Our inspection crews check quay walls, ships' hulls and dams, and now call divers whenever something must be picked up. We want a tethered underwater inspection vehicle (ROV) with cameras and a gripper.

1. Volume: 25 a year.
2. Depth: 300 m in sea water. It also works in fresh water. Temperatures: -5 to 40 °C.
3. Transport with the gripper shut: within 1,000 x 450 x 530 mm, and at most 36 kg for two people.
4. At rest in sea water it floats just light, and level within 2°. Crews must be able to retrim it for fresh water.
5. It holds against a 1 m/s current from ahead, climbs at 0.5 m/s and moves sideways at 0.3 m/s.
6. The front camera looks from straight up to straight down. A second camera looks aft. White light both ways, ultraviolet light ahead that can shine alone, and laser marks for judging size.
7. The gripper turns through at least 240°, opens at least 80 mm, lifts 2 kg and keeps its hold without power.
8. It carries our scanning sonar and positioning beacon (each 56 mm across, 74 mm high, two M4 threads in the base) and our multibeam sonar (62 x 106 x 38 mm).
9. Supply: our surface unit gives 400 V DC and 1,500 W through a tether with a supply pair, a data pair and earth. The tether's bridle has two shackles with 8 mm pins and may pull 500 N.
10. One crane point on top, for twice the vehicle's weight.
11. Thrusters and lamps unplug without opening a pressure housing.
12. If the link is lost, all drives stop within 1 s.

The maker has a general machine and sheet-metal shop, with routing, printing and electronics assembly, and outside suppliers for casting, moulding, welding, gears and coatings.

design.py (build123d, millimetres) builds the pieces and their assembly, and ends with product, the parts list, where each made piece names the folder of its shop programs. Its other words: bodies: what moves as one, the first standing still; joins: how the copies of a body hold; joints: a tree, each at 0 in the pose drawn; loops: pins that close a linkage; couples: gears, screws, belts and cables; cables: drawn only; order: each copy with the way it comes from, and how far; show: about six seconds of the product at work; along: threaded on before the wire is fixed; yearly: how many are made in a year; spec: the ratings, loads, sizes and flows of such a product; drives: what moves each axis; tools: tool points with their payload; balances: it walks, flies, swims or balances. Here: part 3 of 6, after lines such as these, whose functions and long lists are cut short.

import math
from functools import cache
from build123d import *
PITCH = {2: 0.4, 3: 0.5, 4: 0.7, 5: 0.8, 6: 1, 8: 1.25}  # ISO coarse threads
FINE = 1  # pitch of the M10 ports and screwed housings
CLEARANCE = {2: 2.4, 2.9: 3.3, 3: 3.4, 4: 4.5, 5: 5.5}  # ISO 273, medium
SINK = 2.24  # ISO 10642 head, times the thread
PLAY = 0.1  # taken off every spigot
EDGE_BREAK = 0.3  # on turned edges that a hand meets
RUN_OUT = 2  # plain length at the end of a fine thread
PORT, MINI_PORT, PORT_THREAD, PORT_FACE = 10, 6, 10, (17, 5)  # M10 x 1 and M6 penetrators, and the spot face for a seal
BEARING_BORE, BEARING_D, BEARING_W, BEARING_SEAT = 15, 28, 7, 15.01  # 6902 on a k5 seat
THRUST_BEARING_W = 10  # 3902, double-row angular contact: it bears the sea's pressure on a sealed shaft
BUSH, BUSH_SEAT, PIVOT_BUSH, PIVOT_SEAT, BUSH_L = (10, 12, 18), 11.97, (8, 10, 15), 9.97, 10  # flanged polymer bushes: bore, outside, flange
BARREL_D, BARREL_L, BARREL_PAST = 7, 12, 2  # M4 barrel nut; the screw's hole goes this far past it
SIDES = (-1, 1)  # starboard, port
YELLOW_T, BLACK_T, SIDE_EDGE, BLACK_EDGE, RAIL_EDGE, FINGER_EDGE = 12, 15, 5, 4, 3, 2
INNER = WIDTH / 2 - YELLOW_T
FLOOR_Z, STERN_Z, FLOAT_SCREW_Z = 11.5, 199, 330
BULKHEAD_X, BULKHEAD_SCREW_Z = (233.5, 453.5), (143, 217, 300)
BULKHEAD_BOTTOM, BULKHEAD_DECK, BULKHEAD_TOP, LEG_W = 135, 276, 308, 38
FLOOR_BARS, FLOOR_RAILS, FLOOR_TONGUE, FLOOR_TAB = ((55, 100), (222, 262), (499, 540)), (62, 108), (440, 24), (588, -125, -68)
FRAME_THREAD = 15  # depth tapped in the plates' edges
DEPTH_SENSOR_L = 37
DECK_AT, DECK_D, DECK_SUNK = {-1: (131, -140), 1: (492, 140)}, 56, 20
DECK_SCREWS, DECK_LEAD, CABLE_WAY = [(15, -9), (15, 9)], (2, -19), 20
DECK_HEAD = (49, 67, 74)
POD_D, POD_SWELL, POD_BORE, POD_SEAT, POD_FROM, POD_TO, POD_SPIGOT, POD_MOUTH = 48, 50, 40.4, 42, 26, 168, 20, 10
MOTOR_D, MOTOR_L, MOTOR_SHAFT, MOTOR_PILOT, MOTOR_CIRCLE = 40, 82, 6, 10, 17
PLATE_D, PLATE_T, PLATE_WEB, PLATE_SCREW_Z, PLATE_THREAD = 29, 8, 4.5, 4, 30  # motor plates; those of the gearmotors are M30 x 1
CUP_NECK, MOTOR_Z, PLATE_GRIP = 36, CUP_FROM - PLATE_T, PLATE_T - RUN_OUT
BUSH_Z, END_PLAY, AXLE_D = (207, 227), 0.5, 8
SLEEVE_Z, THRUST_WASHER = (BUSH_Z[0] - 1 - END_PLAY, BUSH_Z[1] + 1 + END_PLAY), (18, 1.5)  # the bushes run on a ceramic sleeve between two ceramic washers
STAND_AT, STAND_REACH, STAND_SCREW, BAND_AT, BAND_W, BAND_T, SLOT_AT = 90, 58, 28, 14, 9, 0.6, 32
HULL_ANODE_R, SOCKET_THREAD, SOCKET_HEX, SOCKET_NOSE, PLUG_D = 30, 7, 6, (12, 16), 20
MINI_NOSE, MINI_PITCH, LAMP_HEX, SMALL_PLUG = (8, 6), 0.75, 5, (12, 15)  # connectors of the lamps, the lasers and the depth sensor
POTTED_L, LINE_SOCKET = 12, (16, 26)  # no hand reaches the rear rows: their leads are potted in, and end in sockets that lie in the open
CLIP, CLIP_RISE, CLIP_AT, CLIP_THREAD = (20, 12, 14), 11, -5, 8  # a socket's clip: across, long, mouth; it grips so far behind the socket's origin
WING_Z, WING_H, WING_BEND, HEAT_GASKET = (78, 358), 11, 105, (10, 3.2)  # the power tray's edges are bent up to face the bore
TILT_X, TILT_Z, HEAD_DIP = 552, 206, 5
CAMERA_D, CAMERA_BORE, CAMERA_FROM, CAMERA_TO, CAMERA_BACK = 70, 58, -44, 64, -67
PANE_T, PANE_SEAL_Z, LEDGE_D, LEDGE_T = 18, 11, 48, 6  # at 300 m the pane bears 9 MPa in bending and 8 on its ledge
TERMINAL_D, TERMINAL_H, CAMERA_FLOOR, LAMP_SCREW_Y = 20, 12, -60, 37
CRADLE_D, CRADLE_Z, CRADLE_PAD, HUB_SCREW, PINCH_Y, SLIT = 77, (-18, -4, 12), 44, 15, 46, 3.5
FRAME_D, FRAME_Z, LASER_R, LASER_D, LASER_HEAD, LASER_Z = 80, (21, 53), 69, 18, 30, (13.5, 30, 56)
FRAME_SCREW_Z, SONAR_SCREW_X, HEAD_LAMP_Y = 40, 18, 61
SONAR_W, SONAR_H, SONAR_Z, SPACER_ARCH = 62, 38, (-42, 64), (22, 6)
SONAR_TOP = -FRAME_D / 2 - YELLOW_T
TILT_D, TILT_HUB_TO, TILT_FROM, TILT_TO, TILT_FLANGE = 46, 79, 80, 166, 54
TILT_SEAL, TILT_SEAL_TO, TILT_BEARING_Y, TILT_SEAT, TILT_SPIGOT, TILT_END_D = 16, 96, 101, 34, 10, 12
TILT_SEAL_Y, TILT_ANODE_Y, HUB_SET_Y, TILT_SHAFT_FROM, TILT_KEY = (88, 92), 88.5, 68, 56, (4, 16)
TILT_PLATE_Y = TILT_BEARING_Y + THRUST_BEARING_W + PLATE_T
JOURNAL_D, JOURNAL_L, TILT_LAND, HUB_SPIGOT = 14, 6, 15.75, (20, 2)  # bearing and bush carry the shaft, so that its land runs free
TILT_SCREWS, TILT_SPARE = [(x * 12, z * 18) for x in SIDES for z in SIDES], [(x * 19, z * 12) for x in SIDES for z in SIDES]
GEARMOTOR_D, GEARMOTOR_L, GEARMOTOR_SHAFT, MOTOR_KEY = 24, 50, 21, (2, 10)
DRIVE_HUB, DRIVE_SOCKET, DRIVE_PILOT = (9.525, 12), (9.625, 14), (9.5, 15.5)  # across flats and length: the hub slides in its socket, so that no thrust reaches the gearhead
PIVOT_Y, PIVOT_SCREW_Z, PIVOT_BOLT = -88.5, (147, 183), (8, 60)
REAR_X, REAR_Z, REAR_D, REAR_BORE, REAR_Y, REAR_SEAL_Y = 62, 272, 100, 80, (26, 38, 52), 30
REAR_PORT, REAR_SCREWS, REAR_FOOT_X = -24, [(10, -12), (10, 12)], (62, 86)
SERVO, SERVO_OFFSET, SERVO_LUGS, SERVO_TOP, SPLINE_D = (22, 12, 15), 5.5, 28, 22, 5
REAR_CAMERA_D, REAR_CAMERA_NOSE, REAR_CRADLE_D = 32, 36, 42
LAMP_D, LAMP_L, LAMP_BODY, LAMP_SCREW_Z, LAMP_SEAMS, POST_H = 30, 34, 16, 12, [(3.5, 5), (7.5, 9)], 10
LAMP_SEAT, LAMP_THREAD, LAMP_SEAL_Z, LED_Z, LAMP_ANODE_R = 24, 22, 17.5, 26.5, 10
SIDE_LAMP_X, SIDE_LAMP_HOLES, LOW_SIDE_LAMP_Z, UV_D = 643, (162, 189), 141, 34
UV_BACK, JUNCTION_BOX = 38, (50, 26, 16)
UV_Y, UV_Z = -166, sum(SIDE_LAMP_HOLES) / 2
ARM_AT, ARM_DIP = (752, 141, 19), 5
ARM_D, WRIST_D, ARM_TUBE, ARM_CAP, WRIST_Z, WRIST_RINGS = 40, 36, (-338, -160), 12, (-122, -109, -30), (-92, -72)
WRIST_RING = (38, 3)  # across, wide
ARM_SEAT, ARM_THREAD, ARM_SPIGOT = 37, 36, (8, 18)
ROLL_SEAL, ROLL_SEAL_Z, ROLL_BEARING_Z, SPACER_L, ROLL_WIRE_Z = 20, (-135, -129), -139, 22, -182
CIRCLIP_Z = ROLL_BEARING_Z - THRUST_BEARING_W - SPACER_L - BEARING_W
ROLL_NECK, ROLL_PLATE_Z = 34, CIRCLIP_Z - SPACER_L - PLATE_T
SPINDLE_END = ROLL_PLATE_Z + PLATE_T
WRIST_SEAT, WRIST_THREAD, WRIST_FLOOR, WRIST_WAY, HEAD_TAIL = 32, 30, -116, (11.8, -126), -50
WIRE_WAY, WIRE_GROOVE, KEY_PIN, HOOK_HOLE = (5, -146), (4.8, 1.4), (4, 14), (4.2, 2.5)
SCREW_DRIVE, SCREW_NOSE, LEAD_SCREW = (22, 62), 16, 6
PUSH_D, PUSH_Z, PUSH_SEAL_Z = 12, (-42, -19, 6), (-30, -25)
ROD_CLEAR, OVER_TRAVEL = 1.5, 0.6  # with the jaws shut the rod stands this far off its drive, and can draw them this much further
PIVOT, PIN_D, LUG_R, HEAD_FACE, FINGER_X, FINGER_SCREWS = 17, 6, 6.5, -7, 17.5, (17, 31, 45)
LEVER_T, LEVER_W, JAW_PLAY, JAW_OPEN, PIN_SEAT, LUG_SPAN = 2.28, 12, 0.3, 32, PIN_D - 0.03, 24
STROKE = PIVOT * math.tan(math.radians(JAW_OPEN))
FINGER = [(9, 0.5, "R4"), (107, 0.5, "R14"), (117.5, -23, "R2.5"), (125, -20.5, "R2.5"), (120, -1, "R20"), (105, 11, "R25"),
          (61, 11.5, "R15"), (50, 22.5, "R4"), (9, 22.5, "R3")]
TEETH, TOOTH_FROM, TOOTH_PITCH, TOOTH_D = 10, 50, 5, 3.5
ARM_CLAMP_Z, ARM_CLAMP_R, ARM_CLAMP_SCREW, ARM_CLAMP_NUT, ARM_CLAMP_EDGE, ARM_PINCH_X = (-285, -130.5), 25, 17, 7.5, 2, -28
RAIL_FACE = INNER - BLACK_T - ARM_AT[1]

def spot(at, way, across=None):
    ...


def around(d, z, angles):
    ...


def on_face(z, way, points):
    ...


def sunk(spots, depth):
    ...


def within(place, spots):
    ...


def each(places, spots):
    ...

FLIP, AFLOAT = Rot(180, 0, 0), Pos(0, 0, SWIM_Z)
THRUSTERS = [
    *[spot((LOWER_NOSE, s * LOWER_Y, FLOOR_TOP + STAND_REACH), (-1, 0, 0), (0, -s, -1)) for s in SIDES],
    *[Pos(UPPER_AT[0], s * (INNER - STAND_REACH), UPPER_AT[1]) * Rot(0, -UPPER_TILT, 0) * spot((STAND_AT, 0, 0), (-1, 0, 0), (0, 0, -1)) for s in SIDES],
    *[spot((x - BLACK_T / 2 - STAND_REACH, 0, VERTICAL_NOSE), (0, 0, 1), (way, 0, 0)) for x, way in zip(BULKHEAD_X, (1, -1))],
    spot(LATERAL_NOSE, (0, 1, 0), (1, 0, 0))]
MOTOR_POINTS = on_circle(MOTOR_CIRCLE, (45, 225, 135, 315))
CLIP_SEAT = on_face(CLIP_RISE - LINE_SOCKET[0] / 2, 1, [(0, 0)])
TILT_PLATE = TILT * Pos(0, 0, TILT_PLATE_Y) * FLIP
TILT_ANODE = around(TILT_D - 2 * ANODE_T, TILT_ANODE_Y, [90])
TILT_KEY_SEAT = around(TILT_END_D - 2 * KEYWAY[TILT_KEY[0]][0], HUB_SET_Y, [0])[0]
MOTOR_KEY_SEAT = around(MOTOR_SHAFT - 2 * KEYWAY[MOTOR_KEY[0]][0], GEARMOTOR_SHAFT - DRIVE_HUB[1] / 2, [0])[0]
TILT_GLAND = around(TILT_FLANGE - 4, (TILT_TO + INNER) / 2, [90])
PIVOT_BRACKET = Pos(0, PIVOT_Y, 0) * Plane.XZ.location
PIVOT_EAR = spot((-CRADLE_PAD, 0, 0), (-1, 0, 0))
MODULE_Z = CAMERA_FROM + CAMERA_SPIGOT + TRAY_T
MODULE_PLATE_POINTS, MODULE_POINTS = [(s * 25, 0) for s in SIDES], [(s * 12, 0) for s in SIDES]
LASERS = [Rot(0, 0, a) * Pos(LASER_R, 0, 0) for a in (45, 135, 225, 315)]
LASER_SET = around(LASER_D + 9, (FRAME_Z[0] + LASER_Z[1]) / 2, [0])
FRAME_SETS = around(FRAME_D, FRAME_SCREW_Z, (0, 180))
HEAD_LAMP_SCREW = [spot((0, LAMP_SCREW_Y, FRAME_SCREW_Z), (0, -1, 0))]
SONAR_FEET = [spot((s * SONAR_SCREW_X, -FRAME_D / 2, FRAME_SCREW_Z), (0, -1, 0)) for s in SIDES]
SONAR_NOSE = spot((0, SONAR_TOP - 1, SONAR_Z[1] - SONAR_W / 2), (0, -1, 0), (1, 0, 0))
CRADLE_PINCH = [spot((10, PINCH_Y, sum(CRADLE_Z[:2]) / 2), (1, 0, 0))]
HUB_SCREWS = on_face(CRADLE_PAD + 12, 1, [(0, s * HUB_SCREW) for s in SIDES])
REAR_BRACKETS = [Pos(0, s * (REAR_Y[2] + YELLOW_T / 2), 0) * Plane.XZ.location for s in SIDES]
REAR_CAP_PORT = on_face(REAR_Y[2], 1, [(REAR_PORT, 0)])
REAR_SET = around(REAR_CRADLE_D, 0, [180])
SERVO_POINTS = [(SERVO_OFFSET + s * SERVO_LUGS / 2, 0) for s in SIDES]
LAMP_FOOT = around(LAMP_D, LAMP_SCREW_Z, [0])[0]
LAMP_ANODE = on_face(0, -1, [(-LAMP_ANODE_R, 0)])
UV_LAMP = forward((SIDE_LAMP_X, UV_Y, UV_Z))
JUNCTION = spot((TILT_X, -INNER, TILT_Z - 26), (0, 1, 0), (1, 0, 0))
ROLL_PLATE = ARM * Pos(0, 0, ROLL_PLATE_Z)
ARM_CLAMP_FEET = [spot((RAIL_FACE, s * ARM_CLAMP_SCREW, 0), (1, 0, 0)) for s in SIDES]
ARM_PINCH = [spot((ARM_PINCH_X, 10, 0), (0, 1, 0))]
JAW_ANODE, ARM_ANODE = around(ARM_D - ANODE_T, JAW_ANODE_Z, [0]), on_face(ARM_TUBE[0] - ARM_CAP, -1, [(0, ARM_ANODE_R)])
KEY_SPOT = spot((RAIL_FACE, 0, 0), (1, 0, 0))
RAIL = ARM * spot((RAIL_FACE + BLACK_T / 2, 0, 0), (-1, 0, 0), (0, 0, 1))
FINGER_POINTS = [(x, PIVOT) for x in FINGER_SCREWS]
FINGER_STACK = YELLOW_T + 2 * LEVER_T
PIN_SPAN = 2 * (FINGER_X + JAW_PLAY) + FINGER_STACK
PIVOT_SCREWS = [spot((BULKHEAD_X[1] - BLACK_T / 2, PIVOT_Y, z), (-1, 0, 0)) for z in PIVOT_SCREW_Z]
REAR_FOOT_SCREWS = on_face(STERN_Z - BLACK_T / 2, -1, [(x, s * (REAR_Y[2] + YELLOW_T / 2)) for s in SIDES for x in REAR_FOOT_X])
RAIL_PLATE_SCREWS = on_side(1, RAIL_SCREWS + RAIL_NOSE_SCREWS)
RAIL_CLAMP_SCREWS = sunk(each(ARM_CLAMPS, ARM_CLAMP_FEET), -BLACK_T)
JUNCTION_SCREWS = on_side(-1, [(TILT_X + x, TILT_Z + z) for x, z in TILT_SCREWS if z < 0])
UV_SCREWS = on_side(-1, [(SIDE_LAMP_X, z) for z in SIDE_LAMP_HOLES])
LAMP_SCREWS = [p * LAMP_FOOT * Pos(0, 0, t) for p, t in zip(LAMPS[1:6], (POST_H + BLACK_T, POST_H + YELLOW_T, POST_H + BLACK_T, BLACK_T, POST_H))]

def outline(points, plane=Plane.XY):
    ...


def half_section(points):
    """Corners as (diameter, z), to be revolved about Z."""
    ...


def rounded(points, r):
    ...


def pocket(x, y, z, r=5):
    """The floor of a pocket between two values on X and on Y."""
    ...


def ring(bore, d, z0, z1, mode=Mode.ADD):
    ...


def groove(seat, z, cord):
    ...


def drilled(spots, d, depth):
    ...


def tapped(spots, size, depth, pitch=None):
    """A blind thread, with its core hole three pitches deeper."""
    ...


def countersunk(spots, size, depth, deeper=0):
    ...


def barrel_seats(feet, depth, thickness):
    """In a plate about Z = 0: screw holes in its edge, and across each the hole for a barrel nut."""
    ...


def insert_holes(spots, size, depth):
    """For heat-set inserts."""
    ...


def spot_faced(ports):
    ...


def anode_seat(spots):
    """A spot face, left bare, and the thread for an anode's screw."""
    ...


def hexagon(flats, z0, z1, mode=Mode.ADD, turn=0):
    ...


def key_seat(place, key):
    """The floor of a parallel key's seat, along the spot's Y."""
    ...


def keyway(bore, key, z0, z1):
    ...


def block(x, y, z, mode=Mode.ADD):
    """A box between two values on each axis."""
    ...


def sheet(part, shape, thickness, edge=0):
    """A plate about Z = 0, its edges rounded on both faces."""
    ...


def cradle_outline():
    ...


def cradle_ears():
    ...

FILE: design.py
def make_cradle():
    z0, z1, z2 = CRADLE_Z
    with BuildPart() as cradle:
        extrude(Pos(0, 0, z0) * cradle_outline(), z1 - z0, dir=(0, 0, 1))
        extrude(Pos(0, 0, z1) * cradle_ears(), z2 - z1, dir=(0, 0, 1))
        block((-SLIT / 2, SLIT / 2), (0, CRADLE_D), (z0, z2), Mode.SUBTRACT)
        drilled(CRADLE_PINCH, 4, 20)
        drilled(CRADLE_PINCH, CLEARANCE[4], 10)
        drilled([spot((CRADLE_PAD, s * HUB_SCREW, 0), (1, 0, 0)) for s in SIDES], 4, 16)
        drilled([spot((CRADLE_PAD, 0, 0), (1, 0, 0))], HUB_SPIGOT[0], HUB_SPIGOT[1] + 0.5)
        drilled([PIVOT_EAR], PIVOT_BOLT[0], 10)
    return cradle.part


def make_laser_frame():
    z0, z1 = FRAME_Z
    with BuildPart() as frame:
        with BuildSketch(Plane.XY.offset(z0)):
            Circle(FRAME_D / 2)
            Rectangle(2 * SONAR_SCREW_X + 12, FRAME_D / 2, align=(Align.CENTER, Align.MAX))
            Rectangle(12, HEAD_LAMP_Y - 10, align=(Align.CENTER, Align.MIN))
            with Locations((0, HEAD_LAMP_Y)):
                Circle(LAMP_D / 2, mode=Mode.SUBTRACT)
        extrude(amount=z1 - z0)
        with BuildSketch(Plane.XY.offset(z0)):
            with Locations(*LASERS):
                Circle(LASER_D / 2 + 4.5)
                Rectangle(LASER_R, 11, align=(Align.MAX, Align.CENTER))
        extrude(amount=LASER_Z[1] - z0)
        drilled([Pos(0, 0, z1)], CAMERA_D + 0.4, z1 - z0)
        drilled(sunk(LASERS, -z1), LASER_D + 0.3, z1 - z0)
        insert_holes(each(LASERS, LASER_SET), 3, 5)
        insert_holes(FRAME_SETS, 4, 6)
        insert_holes(SONAR_FEET, 4, 13)
        countersunk(HEAD_LAMP_SCREW, 4, HEAD_LAMP_Y - LAMP_SCREW_Y)
        drilled(around(FRAME_D, FRAME_SCREW_Z, [270]), SINK * 4 + 0.5, FRAME_D / 2 + LAMP_SCREW_Y)  # way in for the lamp's screw
    return frame.part


def sonar_spacer_outline():
    return outline(rounded([(-28, -12), (28, -12), (28, 12), (-28, 12)], 5))


def spacer_arch():
    width, height = SPACER_ARCH
    return pocket((-width / 2, width / 2), (-18, 18), height - YELLOW_T / 2, 4)


def make_sonar_spacer():
    with BuildPart() as spacer:
        sheet(spacer, sonar_spacer_outline(), YELLOW_T, FINGER_EDGE)
        extrude(spacer_arch(), YELLOW_T, dir=(0, 0, -1), mode=Mode.SUBTRACT)
        drilled(on_face(YELLOW_T / 2, 1, [(s * SONAR_SCREW_X, 0) for s in SIDES]), CLEARANCE[4], YELLOW_T)
    return spacer.part


# Tilt drive

SPANNER_NOTCHES, WIRE_NOTCH = (90, 270), (0,)


def plate_notches(angles):
    with BuildSketch() as notches:
        with Locations(*[Rot(0, 0, a) * Pos(PLATE_THREAD / 2, 0) for a in angles]):
            SlotOverall(9, 4)
    return notches.sketch


def gearmotor_plate(notches):
    """It clamps the bearings' outer rings, and leads their thrust into the housing. A tubular peg spanner reaches its notches over the motor."""
    nose = PLATE_THREAD - 1.5 * FINE
    with BuildPart() as plate:
        revolve(half_section([(MOTOR_PILOT + PLAY, 0), (PLATE_THREAD, 0, "C0.7"), (PLATE_THREAD, PLATE_T - RUN_OUT - 0.8), (nose, PLATE_T - RUN_OUT), (nose, PLATE_T),
                              (24, PLATE_T), (24, PLATE_WEB), (MOTOR_PILOT + PLAY, PLATE_WEB)]))
        drilled(on_face(PLATE_WEB, 1, MOTOR_POINTS), CLEARANCE[3], PLATE_WEB)
        extrude(plate_notches(notches), PLATE_T, mode=Mode.SUBTRACT)
    return plate.part


def make_tilt_motor_plate():
    return gearmotor_plate(SPANNER_NOTCHES)


def plate_seat(z, way):
    """Corners of the thread for such a plate, from its mouth at z to the bearings' bore."""
    end, core = z + way * PLATE_GRIP, PLATE_THREAD - FINE
    return [(PLATE_THREAD, z), (PLATE_THREAD, end), (core, end), (core, z + way * PLATE_T), (BEARING_D, z + way * (PLATE_T + 0.5))]


def make_drive_hub():
    """Keyed to a gearmotor's shaft; the keyway lies under a corner."""
    flats, length = DRIVE_HUB
    with BuildPart() as hub:
        hexagon(flats, 0, length)
        drilled([Pos(0, 0, length)], MOTOR_SHAFT, length)
        keyway(MOTOR_SHAFT, MOTOR_KEY, 0, length)
    return hub.part


def drive_socket(z, way):
    """Corners of the hole that a drive hub's socket is broached in, from its floor to its mouth at z."""
    d, depth = DRIVE_PILOT
    return [(0, z + way * depth), (d, z + way * depth), (d, z, "C0.9")]


def socket_stock(z, way):
    """What lies round that hole before it is broached."""
    return turned(*drive_socket(z, way)[1:], (DRIVE_SOCKET[0] + 3, z), (DRIVE_SOCKET[0] + 3, z + way * DRIVE_PILOT[1]))


def make_tilt_housing():
    with BuildPart() as housing:
        revolve(half_section([(TILT_SEAL, TILT_FROM, "C0.5"), (TILT_D, TILT_FROM, "C1"), (TILT_D, TILT_TO - 14, "R1"), (TILT_FLANGE, TILT_TO - 14, "C0.5"),
                              (TILT_FLANGE, TILT_TO, "C0.5"), (TILT_SEAT, TILT_TO, "C0.8"), (TILT_SEAT, TILT_PLATE_Y), *plate_seat(TILT_PLATE_Y, -1),
                              (BEARING_D, TILT_BEARING_Y), (25, TILT_BEARING_Y), (25, TILT_SEAL_TO), (TILT_SEAL, TILT_SEAL_TO, "C0.8")]))
        tapped(on_face(TILT_TO, 1, TILT_SCREWS), 4, 9.5)
        anode_seat(TILT_ANODE)
    return housing.part


def make_tilt_foot():
    start, spigot, bore = TILT_TO - TILT_SPIGOT, TILT_SEAT - PLAY, GEARMOTOR_D + 2
    with BuildPart() as foot:
        revolve(half_section([(bore, start), (spigot, start, "C0.8"), (spigot, TILT_TO), (TILT_FLANGE, TILT_TO, "C0.5"), (TILT_FLANGE, INNER, "C0.5"), (0, INNER),
                              (0, INNER - 4.5), (bore, INNER - 4.5)]))
        groove(TILT_SEAT, start + 4, 1.5)
        drilled(on_face(INNER, 1, TILT_SCREWS), CLEARANCE[4], INNER - TILT_TO)
        spot_faced(TILT_GLAND)
        drilled(TILT_GLAND, PORT, 15)
    return foot.part


TILT_SHAFT_TO = TILT_BEARING_Y + THRUST_BEARING_W


def make_tilt_shaft():
    """Its collar bears on the thrust bearing: 610 N at 300 m."""
    end, journal, step, collar = TILT_END_D - 0.02, JOURNAL_D - 0.02, TILT_FROM + JOURNAL_L + 0.5, TILT_SEAL_TO + 1
    with BuildPart() as shaft:
        revolve(half_section([(0, TILT_SHAFT_FROM), (end, TILT_SHAFT_FROM, "C0.5"), (end, TILT_HUB_TO), (journal, TILT_HUB_TO, "C0.4"), (journal, step), (TILT_LAND, step, "C0.3"),
                              (TILT_LAND, collar), (18, collar), (18, TILT_BEARING_Y), (BEARING_SEAT, TILT_BEARING_Y), (BEARING_SEAT, TILT_SHAFT_TO, "C0.5"),
                              *drive_socket(TILT_SHAFT_TO, -1)[::-1]]))
        for z in TILT_SEAL_Y:
            groove(TILT_SEAL, z, 1.5)
        hexagon(DRIVE_SOCKET[0], TILT_SHAFT_TO - DRIVE_SOCKET[1], TILT_SHAFT_TO, Mode.SUBTRACT)
        extrude(key_seat(TILT_KEY_SEAT, TILT_KEY), TILT_KEY[0], mode=Mode.SUBTRACT)
    return shaft.part


TILT_HUB_FROM = CRADLE_PAD - HUB_SPIGOT[1]


def make_tilt_hub():
    """A key drives it; the set screw over the key only keeps it from sliding."""
    spigot, end = HUB_SPIGOT[0] - PLAY / 2, TILT_HUB_FROM
    with BuildPart() as hub:
        revolve(half_section([(TILT_END_D, end), (spigot, end, "C0.3"), (spigot, CRADLE_PAD), (TILT_D, CRADLE_PAD, "C1"), (TILT_D, TILT_HUB_TO, "C1"), (TILT_END_D, TILT_HUB_TO, "C0.5")]))
        drilled(sunk(HUB_SCREWS, -23), 8, 23)
        drilled(HUB_SCREWS, CLEARANCE[4], 12)
        drilled(around(TILT_D, HUB_SET_Y, [0]), 5, TILT_D / 2 - 4)
        keyway(TILT_END_D, TILT_KEY, end, TILT_HUB_TO)
    return hub.part


def pivot_bracket_outline():
    """Its head bears the starboard nose float, as the tilt drive bears the port one."""
    x0, r = BULKHEAD_X[1] + BLACK_T / 2, TILT_FLANGE / 2
    return outline([(x0, BULKHEAD_BOTTOM), (x0 + 25, BULKHEAD_BOTTOM, "R10"), (TILT_X + r, TILT_Z - r, "R20"), *rounded([(TILT_X + r, TILT_Z + r), (TILT_X - r, TILT_Z + r)], r - 1),
                    (TILT_X - r, 194, "R6"), (x0, 194)])


def make_pivot_bracket():
    with BuildPart() as bracket:
        sheet(bracket, pivot_bracket_outline(), YELLOW_T, FINGER_EDGE)
        drilled(on_face(YELLOW_T / 2, 1, [(TILT_X, TILT_Z)]), PIVOT_SEAT, YELLOW_T)
        tapped(within(PIVOT_BRACKET, sunk(PIVOT_SCREWS, BLACK_T)), 4, FRAME_THREAD)
    return bracket.part


# Rear camera

def make_rear_tube():
    y = REAR_Y[1]
    with BuildPart() as tube:
        revolve(half_section([(REAR_BORE, -y, "C1"), (REAR_D, -y, "C0.5"), (REAR_D, y, "C0.5"), (REAR_BORE, y, "C1")]))
    return tube.part


def servo_pocket():
    (length, width, depth), x = SERVO, SERVO_OFFSET
    return pocket([x + s * (length / 2 + 0.3) for s in SIDES], [s * (width / 2 + 0.3) for s in SIDES], REAR_Y[0] + depth - 1, 2.7)


def make_rear_cap():
    (y0, y1, y2), spigot = REAR_Y, REAR_BORE - PLAY
    with BuildPart() as cap:
        revolve(half_section([(0, y0), (spigot, y0, "C1"), (spigot, y1), (REAR_D, y1), (REAR_D, y1 + 8, "R4"), (REAR_D - 30, y2, "R4"), (0, y2)]))
        groove(REAR_BORE, REAR_SEAL_Y, 2.5)
        extrude(servo_pocket(), SERVO[2] - 1, dir=(0, 0, -1), mode=Mode.SUBTRACT)
        drilled(REAR_CAP_PORT, PORT, PORT_THREAD + 2)
        drilled(REAR_CAP_PORT, PORT - FINE, y2 - y0)
        tapped(on_face(y2, 1, REAR_SCREWS), 4, 10)
        tapped(on_face(y0, -1, SERVO_POINTS), 2, 6)
    return cap.part


def rear_bracket_outline():
    x0, x1, z0 = REAR_FOOT_X[0] - 10, REAR_FOOT_X[1] + 10, STERN_Z + BLACK_T / 2
    return outline([(x0, z0), (x1, z0), (x1 - 12, REAR_Z + 21, "R10"), (x0 + 8, REAR_Z + 21, "R10")])


def make_rear_bracket():
    with BuildPart() as bracket:
        sheet(bracket, rear_bracket_outline(), YELLOW_T)
        for way in SIDES:  # countersunk on both faces, so that it serves either side
            countersunk(on_face(way * YELLOW_T / 2, way, [(REAR_X + x, REAR_Z + z) for x, z in REAR_SCREWS]), 4, YELLOW_T)
        tapped(within(REAR_BRACKETS[0], sunk(REAR_FOOT_SCREWS[:2], BLACK_T)), 4, FRAME_THREAD)
    return bracket.part


def make_rear_cradle():
    with BuildPart() as cradle:
        revolve(half_section([(REAR_CAMERA_D + 0.4, -20), (REAR_CRADLE_D, -20, "C0.5"), (REAR_CRADLE_D, 24, "C1"), (REAR_CAMERA_D + 0.4, 24, "C0.5")]))
        drilled(around(REAR_CRADLE_D, 0, [0]), SPLINE_D + PLAY, 6)
        insert_holes(REAR_SET, 3, 6)
    return cradle.part


# Lamps

def make_lamp_body():
    land, shoulder = LAMP_SEAT - PLAY, LAMP_BODY + 5
    with BuildPart() as body:
        revolve(half_section([(0, 0), (LAMP_D, 0, "C1.5"), (LAMP_D, LAMP_BODY), (land, LAMP_BODY), (land, shoulder, "C0.4"), (LAMP_THREAD - 1.5, shoulder),
                              (LAMP_THREAD - 1.5, shoulder + 1.5), (LAMP_THREAD, shoulder + 1.5), (LAMP_THREAD, LED_Z, "C0.7"), (0, LED_Z)]))
        groove(LAMP_SEAT, LAMP_SEAL_Z, 1.5)
        for seam in LAMP_SEAMS:
            ring(LAMP_D - 1, LAMP_D, *seam, Mode.SUBTRACT)
        tapped([FLIP], MINI_PORT, 8)
        drilled([Pos(0, 0, LED_Z)], 3.5, LED_Z)
        drilled([LAMP_FOOT], 4, 9.2)
        drilled([LAMP_FOOT], 4 - PITCH[4], 10.5)
        tapped(LAMP_ANODE, 3, 7)
    return body.part


def make_lamp_lens():
    shoulder, floor = LAMP_BODY + 5.3, LAMP_L - 5
    with BuildPart() as lens:
        revolve(half_section([(LAMP_SEAT, LAMP_BODY, "C0.6"), (LAMP_D, LAMP_BODY), (LAMP_D, LAMP_L, "C0.5"), (0, LAMP_L), (0, floor), (LAMP_THREAD - FINE, floor),
                              (LAMP_THREAD - FINE, floor - RUN_OUT), (LAMP_THREAD, floor - RUN_OUT), (LAMP_THREAD, shoulder), (LAMP_SEAT, shoulder)]))
    return lens.part


def make_lamp_post():
    with BuildPart() as post:
        revolve(half_section([(CLEARANCE[4], -1), (9, -1), (9, POST_H - 2), (10, POST_H - 1.5), (10, POST_H), (CLEARANCE[4], POST_H)]))
        with Locations((0, 0, -LAMP_D / 2)):
            Cylinder(LAMP_D / 2, LAMP_D, rotation=(90, 0, 0), mode=Mode.SUBTRACT)
    return post.part

def make_uv_bracket():
    back, low = -INNER - UV_Y, LOW_SIDE_LAMP_Z - UV_Z
    with BuildPart() as bracket:
        with BuildSketch():
            Circle(UV_D / 2 + 2.5)
            add(outline(rounded([(back, low - 8), (back + 14, low - 8), (back + 14, 19.5), (back, 19.5)], 1)))
            Circle(UV_D / 2 + 0.15, mode=Mode.SUBTRACT)
            with Locations((back + POST_H + LAMP_D / 2, low)):
                Circle(LAMP_D / 2, mode=Mode.SUBTRACT)
        extrude(amount=6, both=True)
        insert_holes(within(UV_LAMP, sunk(UV_SCREWS, YELLOW_T)), 4, 5)
        countersunk(within(UV_LAMP, LAMP_SCREWS[4:]), 4, 14)
    return bracket.part


# Gripper

def arm_spigot(z, way):
    """Corners of the sealed M36 x 1 spigot that enters the gripper's tube at z."""
    seat, end, root = z + way * ARM_SPIGOT[0], z + way * ARM_SPIGOT[1], ARM_THREAD - 1.5
    return [(ARM_SEAT - PLAY, z), (ARM_SEAT - PLAY, seat, "C0.4"), (root, seat), (root, seat + way * RUN_OUT), (ARM_THREAD, seat + way * RUN_OUT), (ARM_THREAD, end, "C0.7")]


def make_arm_tube():
    def socket(z, way):
        seat, end = z + way * (ARM_SPIGOT[0] + 0.5), z + way * (ARM_SPIGOT[1] + 1)
        return [(ARM_D, z), (ARM_SEAT, z, "C0.6"), (ARM_SEAT, seat), (ARM_THREAD, seat), (ARM_THREAD, end), (ARM_THREAD - FINE, end)]
    with BuildPart() as tube:
        revolve(half_section(socket(ARM_TUBE[0], 1) + socket(ARM_TUBE[1], -1)[::-1]))
    return tube.part


def make_arm_cap():
    z, end = ARM_TUBE[0], ARM_TUBE[0] + ARM_SPIGOT[1]
    with BuildPart() as cap:
        revolve(half_section([(0, z - ARM_CAP), (ARM_D, z - ARM_CAP, "C2"), (ARM_D, z), *arm_spigot(z, 1), (24, end), (24, z - ARM_CAP + PORT_THREAD), (0, z - ARM_CAP + PORT_THREAD)]))
        groove(ARM_SEAT, z + 3, 1.5)
        drilled(on_face(z - ARM_CAP, -1, [(0, 0)]), PORT, ARM_CAP)
        drilled(around(ARM_D, z - ARM_CAP / 2, [270]), *HOOK_HOLE)  # for a hook spanner
        tapped(ARM_ANODE, 3, 7)
    return cap.part


def make_roll_housing():
    face, z = WRIST_Z[0] - 0.5, ARM_TUBE[1]
    with BuildPart() as housing:
        revolve(half_section([(ROLL_SEAL, face, "C0.8"), (ARM_D, face, "C0.5"), (ARM_D, z), *arm_spigot(z, -1), (ROLL_NECK, z - ARM_SPIGOT[1]), (ROLL_NECK, ROLL_PLATE_Z, "C0.5"),
                              *plate_seat(ROLL_PLATE_Z, 1), (BEARING_D, ROLL_BEARING_Z), (25, ROLL_BEARING_Z), (25, ROLL_BEARING_Z + 1), (ROLL_SEAL, ROLL_BEARING_Z + 1)]))
        groove(ARM_SEAT, z - 5, 1.5)
        drilled([Pos(0, 0, ARM_CLAMP_Z[1]) * KEY_SPOT], KEY_PIN[0] + PLAY, KEY_PIN[1] + 0.2)
    return housing.part


def make_roll_motor_plate():
    """A third notch passes the jaw motor's wires."""
    return gearmotor_plate(SPANNER_NOTCHES + WIRE_NOTCH)


def make_bearing_spacer():
    """Two of them pass the sea's thrust on the wrist, 950 N at 300 m, from the thrust bearing to the motor's plate."""
    with BuildPart() as spacer:
        ring(25, BEARING_D - PLAY, 0, SPACER_L)
    return spacer.part


def make_inner_spacer():
    with BuildPart() as spacer:
        ring(BEARING_BORE + PLAY, 18, 0, SPACER_L)
    return spacer.part


def wire_groove():
    """The jaw motor's wires lie in it while the bearings are pressed on."""
    width, depth = WIRE_GROOVE
    with BuildSketch(Plane.YZ.offset(BEARING_BORE / 2 - depth)) as floor:
        with Locations((0, (ROLL_WIRE_Z + ROLL_PLATE_Z) / 2)):
            SlotCenterToCenter(ROLL_WIRE_Z - ROLL_PLATE_Z, width, rotation=90)
    return floor.sketch


def make_wrist():
    (z0, z1, z2), land, seat, broken = WRIST_Z, ROLL_SEAL - PLAY, WRIST_Z[2] - 8.5, f"C{EDGE_BREAK}"
    with BuildPart() as wrist:
        revolve(half_section([*drive_socket(SPINDLE_END, 1), (BEARING_SEAT, SPINDLE_END, "C0.5"), (BEARING_SEAT, ROLL_BEARING_Z), (18, ROLL_BEARING_Z), (18, ROLL_BEARING_Z + 1),
                              (land, ROLL_BEARING_Z + 1, "C0.5"), (land, z0), (ARM_D, z0, "C0.5"), (ARM_D, z1, "C1"), (WRIST_D, z1), (WRIST_D, z2, broken), (WRIST_SEAT, z2, "C0.6"), (WRIST_SEAT, seat),
                              (WRIST_THREAD, seat), (WRIST_THREAD, seat - 9), (WRIST_THREAD - FINE, seat - 9), (WRIST_THREAD - FINE, WRIST_FLOOR), (0, WRIST_FLOOR)]))
        for a, b in ((z - WRIST_RING[1] / 2, z + WRIST_RING[1] / 2) for z in WRIST_RINGS):
            revolve(half_section([(WRIST_D - 1, a), (WRIST_RING[0], a, broken), (WRIST_RING[0], b, broken), (WRIST_D - 1, b)]))
        for z in ROLL_SEAL_Z:
            groove(ROLL_SEAL, z, 1.5)
        ring(14.3, ARM_D, CIRCLIP_Z - 1.1, CIRCLIP_Z, Mode.SUBTRACT)  # DIN 471, 15 x 1
        drilled([Pos(0, 0, WRIST_FLOOR)], WRIST_WAY[0], WRIST_FLOOR - WRIST_WAY[1])
        hexagon(DRIVE_SOCKET[0], SPINDLE_END, SPINDLE_END + DRIVE_SOCKET[1], Mode.SUBTRACT, 90)  # a flat lies under the wires' groove
        drilled(on_face(SPINDLE_END, -1, [(0, 0)]), WIRE_WAY[0] + 1, WIRE_WAY[1] - SPINDLE_END)
        drilled([Pos(0, 0, WRIST_WAY[1])], WIRE_WAY[0], WRIST_WAY[1] - WIRE_WAY[1])
        drilled(around(BEARING_SEAT, ROLL_WIRE_Z, [0]), 3.5, 7)
        extrude(wire_groove(), WIRE_GROOVE[1] + 1, mode=Mode.SUBTRACT)
        drilled(around(ARM_D, z0 + 4, [270]), *HOOK_HOLE)  # for a hook spanner, while the jaw head is screwed in
    return wrist.part


HEAD_FLANGE, LUG_ROUND = 46, 6
LUG_SPANS = [(PIVOT, JAW_PLAY + FINGER_STACK / 2 - FINGER_X, FINGER_X - FINGER_STACK / 2 - JAW_PLAY),
             (-PIVOT, FINGER_STACK / 2 + JAW_PLAY, LUG_SPAN / 2), (-PIVOT, -LUG_SPAN / 2, -FINGER_STACK / 2 - JAW_PLAY)]  # y, from x, to x


def make_jaw_head():
    z, land, root = WRIST_Z[2], WRIST_SEAT - PLAY, WRIST_THREAD - 1.5
    with BuildPart() as head:
        revolve(half_section([(PUSH_D, HEAD_FACE, "C0.3"), (HEAD_FLANGE, HEAD_FACE), (HEAD_FLANGE, HEAD_FACE - 4, f"C{EDGE_BREAK}"), (ARM_D, HEAD_FACE - 4), (ARM_D, z, "C1"), (land, z), (land, z - 8, "C0.4"),
                              (root, z - 8), (root, z - 10), (WRIST_THREAD, z - 10), (WRIST_THREAD, z - 16, "C0.7"), (26, z - 16), (26, HEAD_TAIL, "C0.5"), (SCREW_NOSE, HEAD_TAIL),
                              (SCREW_NOSE, PUSH_Z[0] - RUN_OUT), (SCREW_NOSE - FINE, PUSH_Z[0] - RUN_OUT), (SCREW_NOSE - FINE, PUSH_Z[0]), (PUSH_D, PUSH_Z[0], "C0.8")]))
        groove(WRIST_SEAT, z - 5, 1.5)
        for y, x0, x1 in LUG_SPANS:
            lug = [(y - LUG_R, HEAD_FACE), (y + LUG_R, HEAD_FACE), *rounded([(y + LUG_R, LUG_R), (y - LUG_R, LUG_R)], LUG_ROUND)]
            extrude(outline(lug, Plane.YZ.offset(x0)), x1 - x0, dir=(1, 0, 0))
        drilled([spot((ARM_D / 2, s * PIVOT, 0), (1, 0, 0)) for s in SIDES], PIN_SEAT, ARM_D)
        anode_seat(JAW_ANODE)
    return head.part


def make_push_rod():
    z0, (z1, z2), land, head = PUSH_Z[0] + ROD_CLEAR, PUSH_Z[1:], PUSH_D - PLAY, YELLOW_T - 2 * JAW_PLAY
    with BuildPart() as rod:
        revolve(half_section([(0, z0), (land, z0, "C0.5"), (land, z1 - 1), (head, z1), (head, z2, "C1"), (0, z2)]))
        for z in PUSH_SEAL_Z:
            groove(PUSH_D, z, 1.5)
        tapped(on_face(z0, -1, [(0, 0)]), LEAD_SCREW, 25)
        drilled(around(head, 0, [0]), PIN_SEAT, head)
    return rod.part


DRIVEN_SPAN = 2 * FINGER_X - YELLOW_T + 2


def jaw_pin(span, ground):
    """With an M4 thread at both ends; beyond its ground length it is a millimetre thinner."""
    z = span / 2
    end = [(PIN_D, ground / 2, "C0.3"), *[(PIN_D - 1, ground / 2), (PIN_D - 1, z)] * (ground < span), (3, z), (3, z + 1.1), (4, z + 1.1), (4, z + 6, "C0.5"), (0, z + 6)]
    with BuildPart() as pin:
        revolve(half_section([*[(p[0], -p[1], *p[2:]) for p in reversed(end)], *end]))
    return pin.part


def make_upper_jaw_pin():
    return jaw_pin(PIN_SPAN, PIN_SPAN)


def make_lower_jaw_pin():
    return jaw_pin(LUG_SPAN, LUG_SPAN)


def make_push_pin():
    """It drives the inner levers only, close to the rod."""
    return jaw_pin(PIN_SPAN, DRIVEN_SPAN)


def make_jaw_lever():
    w, low, hole = LEVER_W / 2, PIVOT - math.hypot(PIVOT, STROKE), PIN_D + 0.25
    with BuildPart() as lever:
        with BuildSketch():
            add(outline(rounded([(-w, low - w), (w, low - w), (w, PIVOT - w), (50, PIVOT - w), (50, PIVOT + w), (-w, PIVOT + w)], w - 0.5)))
            with Locations((0, PIVOT)):
                Circle(hole / 2, mode=Mode.SUBTRACT)
            with Locations((0, low / 2)):
                SlotCenterToCenter(-low, hole, rotation=90, mode=Mode.SUBTRACT)
        extrude(amount=LEVER_T / 2, both=True)
        drilled(on_face(LEVER_T, 1, FINGER_POINTS), CLEARANCE[3], 2 * LEVER_T)
    return lever.part


TOOTH_POINTS = [(TOOTH_FROM + i * TOOTH_PITCH, 0) for i in range(TEETH)]


def make_finger():
    with BuildPart() as finger:
        sheet(finger, outline(FINGER), YELLOW_T, FINGER_EDGE)
        drilled(on_face(YELLOW_T / 2, 1, TOOTH_POINTS), TOOTH_D, YELLOW_T)
        drilled(on_face(YELLOW_T / 2, 1, FINGER_POINTS), CLEARANCE[3], YELLOW_T)
    return finger.part


@cache
def arm_clamp_outline():
    r, end = ARM_CLAMP_R, ARM_PINCH_X - 6
    with BuildSketch() as shape:
        add(outline([(RAIL_FACE, -r), (RAIL_FACE, r), (-r, r, f"R{r - 1}"), (-r, -r, f"R{r - 1}")]))
        add(outline(rounded([(end, -10), (0, -10), (0, 10), (end, 10)], 2.5)))
        fillet([v for v in shape.vertices() if abs(abs(v.Y) - 10) < 0.01 and v.X > end + 3], 2.5)
    return shape.sketch


def arm_clamp_opening():
    with BuildSketch() as opening:
        Circle(ARM_D / 2)
        Rectangle(ARM_D, SLIT, align=(Align.MAX, Align.CENTER))
    return opening.sketch


def make_arm_clamp():
    with BuildPart() as clamp:
        sheet(clamp, arm_clamp_outline(), BLACK_T, ARM_CLAMP_EDGE)
        extrude(arm_clamp_opening(), BLACK_T, both=True, mode=Mode.SUBTRACT)
        drilled(ARM_PINCH, CLEARANCE[3], 20)
        barrel_seats(ARM_CLAMP_FEET, ARM_CLAMP_NUT, BLACK_T)
        drilled([KEY_SPOT], KEY_PIN[0] + PLAY, RAIL_FACE)
    return clamp.part


@cache
def rail_outline():
    r, front = ARM_CLAMP_R, ARM_CLAMP_Z[1] + BLACK_T / 2 + 1
    x0, x1 = (x - ARM_AT[0] for x in FLOOR_BARS[2])
    with BuildSketch() as shape:
        add(outline([(ARM_TUBE[0] - 4, -r, "R6"), (x0 - 12, -r, "R6"), (x0 - 4, 8 - r, "R6"), (x1 + 4, 8 - r, "R6"), (x1 + 12, -r, "R6"),
                     (front, -r, "R5"), (front, r, "R5"), (ARM_TUBE[0] - 4, r, "R6")]))
        with Locations((-242, 5), (-176, 5)):
            SlotOverall(52, 11, mode=Mode.SUBTRACT)
    return shape.sketch


def make_gripper_rail():
    with BuildPart() as rail:
        sheet(rail, rail_outline(), BLACK_T, RAIL_EDGE)
        countersunk(within(RAIL, RAIL_CLAMP_SCREWS), 4, BLACK_T)
        drilled(within(RAIL, sunk(RAIL_PLATE_SCREWS, YELLOW_T)), 4, BLACK_T)
    return rail.part



def turned(*points):
    with BuildPart() as part:
        revolve(half_section(points))
    return part.part


def tube(bore, d, z0, z1):
    return turned((bore, z0), (d, z0), (d, z1), (bore, z1))


@cache
def make_screw(name):
    standard, size = name.split()
    d, length = (float(v) for v in size.lstrip("M").split("x"))
    head, key = {2: (3.8, 1.5), 2.9: (5.5, 2), 3: (5.5, 2.5), 4: (7, 3), 5: (8.5, 4), 8: (13, 6)}[d]
    top, socket, corners = {"ISO4762": (d, key, [(head, 0), (head, d, "C0.3")]), "ISO7380": (0.55 * d, (d + 1) / 2, [(1.9 * d, 0), (1.9 * d, 0.3), (1.5 * d, 0.4 * d), (0.9 * d, 0.55 * d)]),
                            "ISO10642": (0, d * 0.63, [(SINK * d, 0)]), "TAPPING": (2.4, 2, [(head, 0), (head, 1.4), (3.6, 2.4)]), "ISO4026": (0, d / 2, []), "ROD": (0, 0, [])}[standard]
    with BuildPart() as screw:
        revolve(half_section([(0, -length), (d, -length, f"C{0.12 * d}"), (d, (1 - SINK) * d / 2 if standard == "ISO10642" else 0), *corners, (0, top)]))
        if socket:
            hexagon(socket, top - 0.4 * d, top, Mode.SUBTRACT)
    return screw.part


def make_lock_nut(d):
    flats, body, height = {3: (5.5, 2.4, 4), 4: (7, 3.2, 5)}[d]
    with BuildPart() as nut:
        hexagon(flats, 0, body)
        revolve(half_section([(0, body), (flats - 0.4, body), (flats - 0.4, height, "C0.4"), (0, height)]))
        drilled([Pos(0, 0, height)], d, height)
    return nut.part


def make_thin_nut():
    with BuildPart() as nut:
        hexagon(13, 0, 4)
        drilled([Pos(0, 0, 4)], PIVOT_BOLT[0], 4)
    return nut.part


def make_o_ring(bore, cord):
    with BuildPart() as seal:
        Torus((bore + cord) / 2, cord / 2)
    return seal.part


def make_bush(size):
    bore, d, flange = size[0] + 0.05, *size[1:]  # E10, once it is pressed in
    return turned((bore, -1), (flange, -1), (flange, 0), (d, 0), (d, BUSH_L), (bore, BUSH_L))


def make_axle_sleeve():
    bore, d, (z0, z1) = AXLE_D + 0.04, BUSH[0] - 0.02, SLEEVE_Z
    return turned((bore, z0), (d, z0, "C0.2"), (d, z1, "C0.2"), (bore, z1))


def make_thrust_washer():
    bore, (d, thickness) = AXLE_D + PLAY, THRUST_WASHER
    return turned((bore, 0, "C0.4"), (d, 0), (d, thickness), (bore, thickness, "C0.4"))


def make_key(key):
    with BuildPart() as body:
        extrude(key_seat(Location(), key), key[0])
    return body.part


def make_circlip():
    with BuildPart() as clip:
        ring(14.3, 18.6, -1, 0)
        block((-1.5, 1.5), (0, 12), (-1, 0), Mode.SUBTRACT)
    return clip.part


def rotor(length, play=0):
    """Corners of what turns inside a motor, from its axis to its shaft."""
    return [(0, 10 - length - play), (12 + 2 * play, 10 - length - play), (12 + 2 * play, play - 10), (MOTOR_SHAFT - 0.02 + 2 * play, play - 10)]


def motor_case(d, length):
    with BuildPart() as case:
        revolve(half_section([(0, -length), (d, -length, "C1"), (d, 0, "C0.5"), (MOTOR_PILOT, 0), (MOTOR_PILOT, 2), (MOTOR_SHAFT - 0.02 + PLAY, 2), *rotor(length, PLAY / 2)[::-1]]))
        drilled(on_face(0, 1, MOTOR_POINTS), 3, 7)
    return case.part


def motor_shaft(case, length, keyed=False):
    with BuildPart() as shaft:
        revolve(half_section([*rotor(case), (MOTOR_SHAFT - 0.02, length, "C0.3"), (0, length)]))
        if keyed:
            extrude(key_seat(MOTOR_KEY_SEAT, MOTOR_KEY), MOTOR_KEY[0], mode=Mode.SUBTRACT)
        else:
            block((MOTOR_SHAFT / 2 - 0.5, MOTOR_SHAFT), (-MOTOR_SHAFT, MOTOR_SHAFT), (9, length), Mode.SUBTRACT)
    return shaft.part


NOSE_GRIP = 4.4


def make_screw_drive():
    (d, length), face = SCREW_DRIVE, PUSH_Z[0]
    return turned((0, HEAD_TAIL - length), (d, HEAD_TAIL - length, "C1"), (d, HEAD_TAIL), (SCREW_NOSE, HEAD_TAIL), (SCREW_NOSE, HEAD_TAIL + NOSE_GRIP), (14, HEAD_TAIL + NOSE_GRIP),
                  (14, face), (LEAD_SCREW + PLAY, face), (LEAD_SCREW + PLAY, face - 15), (0, face - 15))


def make_servo():
    (length, width, depth), y0 = SERVO, REAR_Y[0]
    with BuildPart() as case:
        with BuildSketch(Plane.XY.offset(SERVO_TOP)):
            with Locations((SERVO_OFFSET, 0)):
                RectangleRounded(length, width, 2.5)
        extrude(amount=y0 + depth - 1.5 - SERVO_TOP)
        block((SERVO_OFFSET - SERVO_LUGS / 2 - 2.5, SERVO_OFFSET + SERVO_LUGS / 2 + 2.5), (-3, 3), (y0 - 1.5, y0))
        drilled(on_face(y0, 1, SERVO_POINTS), CLEARANCE[2], 1.5)
        drilled(on_face(SERVO_TOP, -1, [(0, 0)]), SPLINE_D + PLAY, 6)
    return case.part


def make_band_clamp():
    r, corner = POD_D / 2, (SLOT_AT, YELLOW_T / 2)
    touch = math.atan2(corner[1], corner[0]) + math.acos(r / math.hypot(*corner))
    point = (r * math.cos(touch), r * math.sin(touch))
    with BuildPart() as band:
        with BuildSketch(Plane.XZ):
            Circle(r)
            add(outline([(point[0], -point[1]), (corner[0], -corner[1]), corner, point]))
            offset(amount=BAND_T)
            with Locations(Rot(0, 0, math.degrees(touch)) * Pos(r + 3, -9)):
                RectangleRounded(6, 14, 1.5)  # worm housing
            Circle(r, mode=Mode.SUBTRACT)
            add(outline([(point[0], -point[1]), (corner[0], -corner[1]), corner, point]), mode=Mode.SUBTRACT)
        extrude(amount=BAND_W / 2, both=True)
    return band.part


def penetrator(size, thread, flats, corners):
    with BuildPart() as body:
        revolve(half_section([(0, -thread), (size, -thread, "C0.5"), (size, 0), *corners, (0, corners[-1][1])]))
        hexagon(flats, 0, corners[0][1])
    return body.part


GLAND_L, MINI_GLAND_L, CONNECTOR_L, TETHER_L = 18, 9, 48, 32


def make_gland():
    return penetrator(PORT, PORT_THREAD, 14, [(PORT, 5), (12, 5), (12, 10), (9, 10), (7, GLAND_L)])


def mini_nose(z, way):
    """Corners of a two-pole receptacle's threaded nose, from its root at z to its axis."""
    d, tip = MINI_NOSE[0], z + way * MINI_NOSE[1]
    return [(d, z), (d, tip, "C0.5"), (0, tip)]


def make_lamp_connector():
    return penetrator(MINI_PORT, SOCKET_THREAD, 10, [(MINI_PORT, LAMP_HEX), *mini_nose(LAMP_HEX, 1)[:2]])


def mini_plug(d, *corners):
    """Its locking sleeve stops just short of the receptacle's shoulder, at Z = 0."""
    bore, depth = MINI_NOSE
    return turned((0, depth), (bore, depth), (bore, 0.5), (d, 0.5), *corners, (0, corners[-1][1]))


def make_small_plug():
    d, length = SMALL_PLUG
    return mini_plug(d, (d, 9, "R1"), (8, 9), (6, length))


def make_uv_lamp():
    return turned(*mini_nose(-UV_BACK, -1)[::-1], (UV_D, -UV_BACK, "C3"), (UV_D, 14, "R1"), (0, 14))


def make_receptacle(thread):
    """A socket wrench passes over its nose."""
    d, top = SOCKET_NOSE
    return penetrator(PORT, thread, 14, [(PORT, SOCKET_HEX), (d, SOCKET_HEX), (d, top, "C0.5")])


def make_straight_plug():
    d, top = SOCKET_NOSE
    return turned((0, top), (d, top), (d, SOCKET_HEX + 0.5), (PLUG_D, SOCKET_HEX + 0.5), (PLUG_D, 18, "R2"), (14, 18), (8, CONNECTOR_L), (0, CONNECTOR_L))


def make_line_socket():
    """Moulded on a lead; its nose is that of the receptacles."""
    (d, length), (nose, top) = LINE_SOCKET, SOCKET_NOSE
    return turned((0, -length), (8, -length), (d, -12), (d, SOCKET_HEX, "C1"), (nose, SOCKET_HEX), (nose, top, "C0.5"), (0, top))


def make_socket_clip():
    """The socket lies along X."""
    (d, length, gap), bore = CLIP, LINE_SOCKET[0]
    with BuildPart() as clip:
        with BuildSketch(Plane.YZ):
            Rectangle(gap, CLIP_RISE, align=(Align.CENTER, Align.MIN))
            with Locations((0, CLIP_RISE)):
                Circle(d / 2)
                Circle(bore / 2, mode=Mode.SUBTRACT)
                Rectangle(gap, d, align=(Align.CENTER, Align.MIN), mode=Mode.SUBTRACT)
        extrude(amount=length / 2, both=True)
        countersunk(CLIP_SEAT, 3, CLIP_RISE)
        drilled(sunk(CLIP_SEAT, -2), SINK * 3, 2)
    return clip.part


def make_hull_gland():
    """A slotted socket wrench passes its lead."""
    return penetrator(PORT, SOCKET_THREAD, 14, [(PORT, 5), (12, 5), (10, POTTED_L)])


def make_barrel_nut():
    """Its thread lies on Z."""
    with BuildPart() as nut:
        Cylinder(BARREL_D / 2, BARREL_L, rotation=(0, 90, 0))
        drilled([Pos(0, 0, BARREL_D / 2)], 4, BARREL_D)
        block((BARREL_L / 2 - 1, BARREL_L / 2), (-0.5, 0.5), (-BARREL_D, BARREL_D), Mode.SUBTRACT)
    return nut.part


def unit(size, feet=()):
    """A boxed electronic unit standing on Z = 0."""
    width, length, height = size
    with BuildPart() as box:
        block((-length / 2, length / 2), (-width / 2, width / 2), (0, height))
        if feet:
            drilled(feet, 3, 6)
    return box.part


def pad(size):
    """With rounded corners, standing on Z = 0."""
    width, height, length = size
    with BuildPart() as body:
        with BuildSketch():
            RectangleRounded(width, height, 1)
        extrude(amount=length)
    return body.part


def make_heat_gasket():
    return pad((HEAT_GASKET[0], WING_Z[1] - WING_Z[0] - 2, HEAT_GASKET[1]))


def make_camera_module():
    with BuildPart() as module:
        block((-18, 18), (-18, 18), (MODULE_Z, 30))
        revolve(half_section([(0, 30), (34, 30), (34, CAMERA_TO - PANE_T - 2, "C1"), (22, CAMERA_TO - PANE_T - 2), (18, CAMERA_TO - PANE_T - 4), (0, CAMERA_TO - PANE_T - 3)]))
        drilled(on_face(MODULE_Z, -1, MODULE_POINTS), 3, 6)
    return module.part


def make_rear_camera():
    z = REAR_CAMERA_NOSE
    return turned((0, -22), (REAR_CAMERA_D, -22), (REAR_CAMERA_D, z - 11), (22, z - 11), (28, z - 4), (28, z, "C1"), (0, z))


def make_laser():
    z0, z1, z2 = LASER_Z
    with BuildPart() as laser:
        revolve(half_section([*mini_nose(z0, -1)[::-1], (LASER_D, z0, "C0.5"), (LASER_D, z1), (LASER_HEAD, z1), (LASER_HEAD, z2, "R1.5"), (10, z2), (8, z2 - 2), (0, z2 - 2)]))
        with BuildSketch(Plane.XY.offset(z2)):
            with PolarLocations(10, 6):
                SlotOverall(7, 2.5, rotation=90)
        extrude(amount=-1.5, mode=Mode.SUBTRACT)
    return laser.part


def multibeam_band():
    with BuildPart() as band:
        with Locations(SONAR_NOSE):
            Cylinder(SONAR_W / 2 + 0.5, 15, 180, align=(None, None, Align.MIN))
            Cylinder(SONAR_W / 2 - 4, 15, align=(Align.CENTER, Align.CENTER, Align.MIN), mode=Mode.SUBTRACT)
    return band.part


def make_multibeam_array():
    """Its acoustic window lies sunk in the band."""
    with BuildPart() as array:
        add(multibeam_band())
        with Locations(SONAR_NOSE * Pos(0, 0, 4) * Rot(0, 0, 50)):
            Cylinder(SONAR_W / 2 + 1, 7, 80, align=(None, None, Align.MIN), mode=Mode.SUBTRACT)
            Cylinder(SONAR_W / 2 - 0.5, 7, 80, align=(None, None, Align.MIN))
        with Locations(SONAR_NOSE):
            Cylinder(SONAR_W / 2 - 4, 15, align=(Align.CENTER, Align.CENTER, Align.MIN), mode=Mode.SUBTRACT)
    return array.part


def make_multibeam():
    (z0, z1), r, bottom = SONAR_Z, SONAR_W / 2, SONAR_TOP - SONAR_H
    with BuildPart() as sonar:
        extrude(outline([(-r, z0, "R4"), (r, z0, "R4"), (r, z1, f"R{r - 0.5}"), (-r, z1, f"R{r - 0.5}")], Plane.XZ.offset(-SONAR_TOP)), SONAR_H, dir=(0, -1, 0))
        extrude(outline([(bottom, z0), (bottom + 18, z0), (bottom, z0 + 16)], Plane.YZ), r, both=True, mode=Mode.SUBTRACT)
        add(multibeam_band(), mode=Mode.SUBTRACT)
        drilled(sunk(SONAR_FEET, -YELLOW_T - SONAR_H), CLEARANCE[4], SONAR_H)
        drilled(sunk(SONAR_FEET, -YELLOW_T - SONAR_H), 8, 8)
    return sonar.part


def make_deck_unit():
    r, (z0, z1, z2) = DECK_D / 2, DECK_HEAD
    connector = turned((0, 0), (11, 0), (11, 3), (14, 3), (14, 14, "C1.5"), (0, 14))  # with its cap
    with BuildPart() as body:
        revolve(half_section([(0, 0), (DECK_D, 0), (DECK_D, z0, "C1"), (40, z0), (40, z1), (50, z1), (50, z2 - 3, "R2"), (24, z2, "R60"), (0, z2)]))
        block((0, r), (0.5 - r, r - 0.5), (DECK_SUNK + 0.5, DECK_SUNK + 20))
        with Locations(*[spot((r, s * 20, DECK_SUNK + 11), (1, 0, 0)) for s in SIDES]):
            add(connector)
        drilled([spot((-r, 0, DECK_SUNK + 12), (-1, 0, 0))], 10, 2)
        drilled(on_face(0, -1, DECK_SCREWS), 4, 11)
    return body.part


def make_deck_head():
    """The acoustic window round the transducer."""
    return tube(40, 50, *DECK_HEAD[:2])


def make_earth_lug():
    with BuildPart() as lug:
        ring(3.2, 6, 0.4, 1.2)
        block((2, 10), (-1.5, 1.5), (0.4, 1.2))
        block((5, 10), (-1.5, 1.5), (0.4, 3.4))
    return lug.part


def make_junction():
    with BuildPart() as box:
        with BuildSketch():
            RectangleRounded(*JUNCTION_BOX[:2], 3)
        extrude(amount=JUNCTION_BOX[2])
        drilled(within(JUNCTION, sunk(JUNCTION_SCREWS, YELLOW_T)), 4, 10)
    return box.part


SENSOR_BODY = DEPTH_SENSOR_L - SMALL_PLUG[1]


def make_depth_sensor():
    return penetrator(PORT, BLACK_T - 1, 19, [(PORT, 5), (20, 5), (20, 16, "C1"), (13, 16), (13, SENSOR_BODY), *mini_nose(SENSOR_BODY, 1)[:2]])


# Where each copy lies
MOTOR_FACES = each(THRUSTERS, [Pos(0, 0, MOTOR_Z)])
GEARMOTOR_FACES = [TILT_PLATE, ROLL_PLATE]
GEARMOTOR_SHAFTS = [TILT_PLATE * Rot(0, 0, 180 - HEAD_DIP), ROLL_PLATE * Rot(0, 0, 90)]
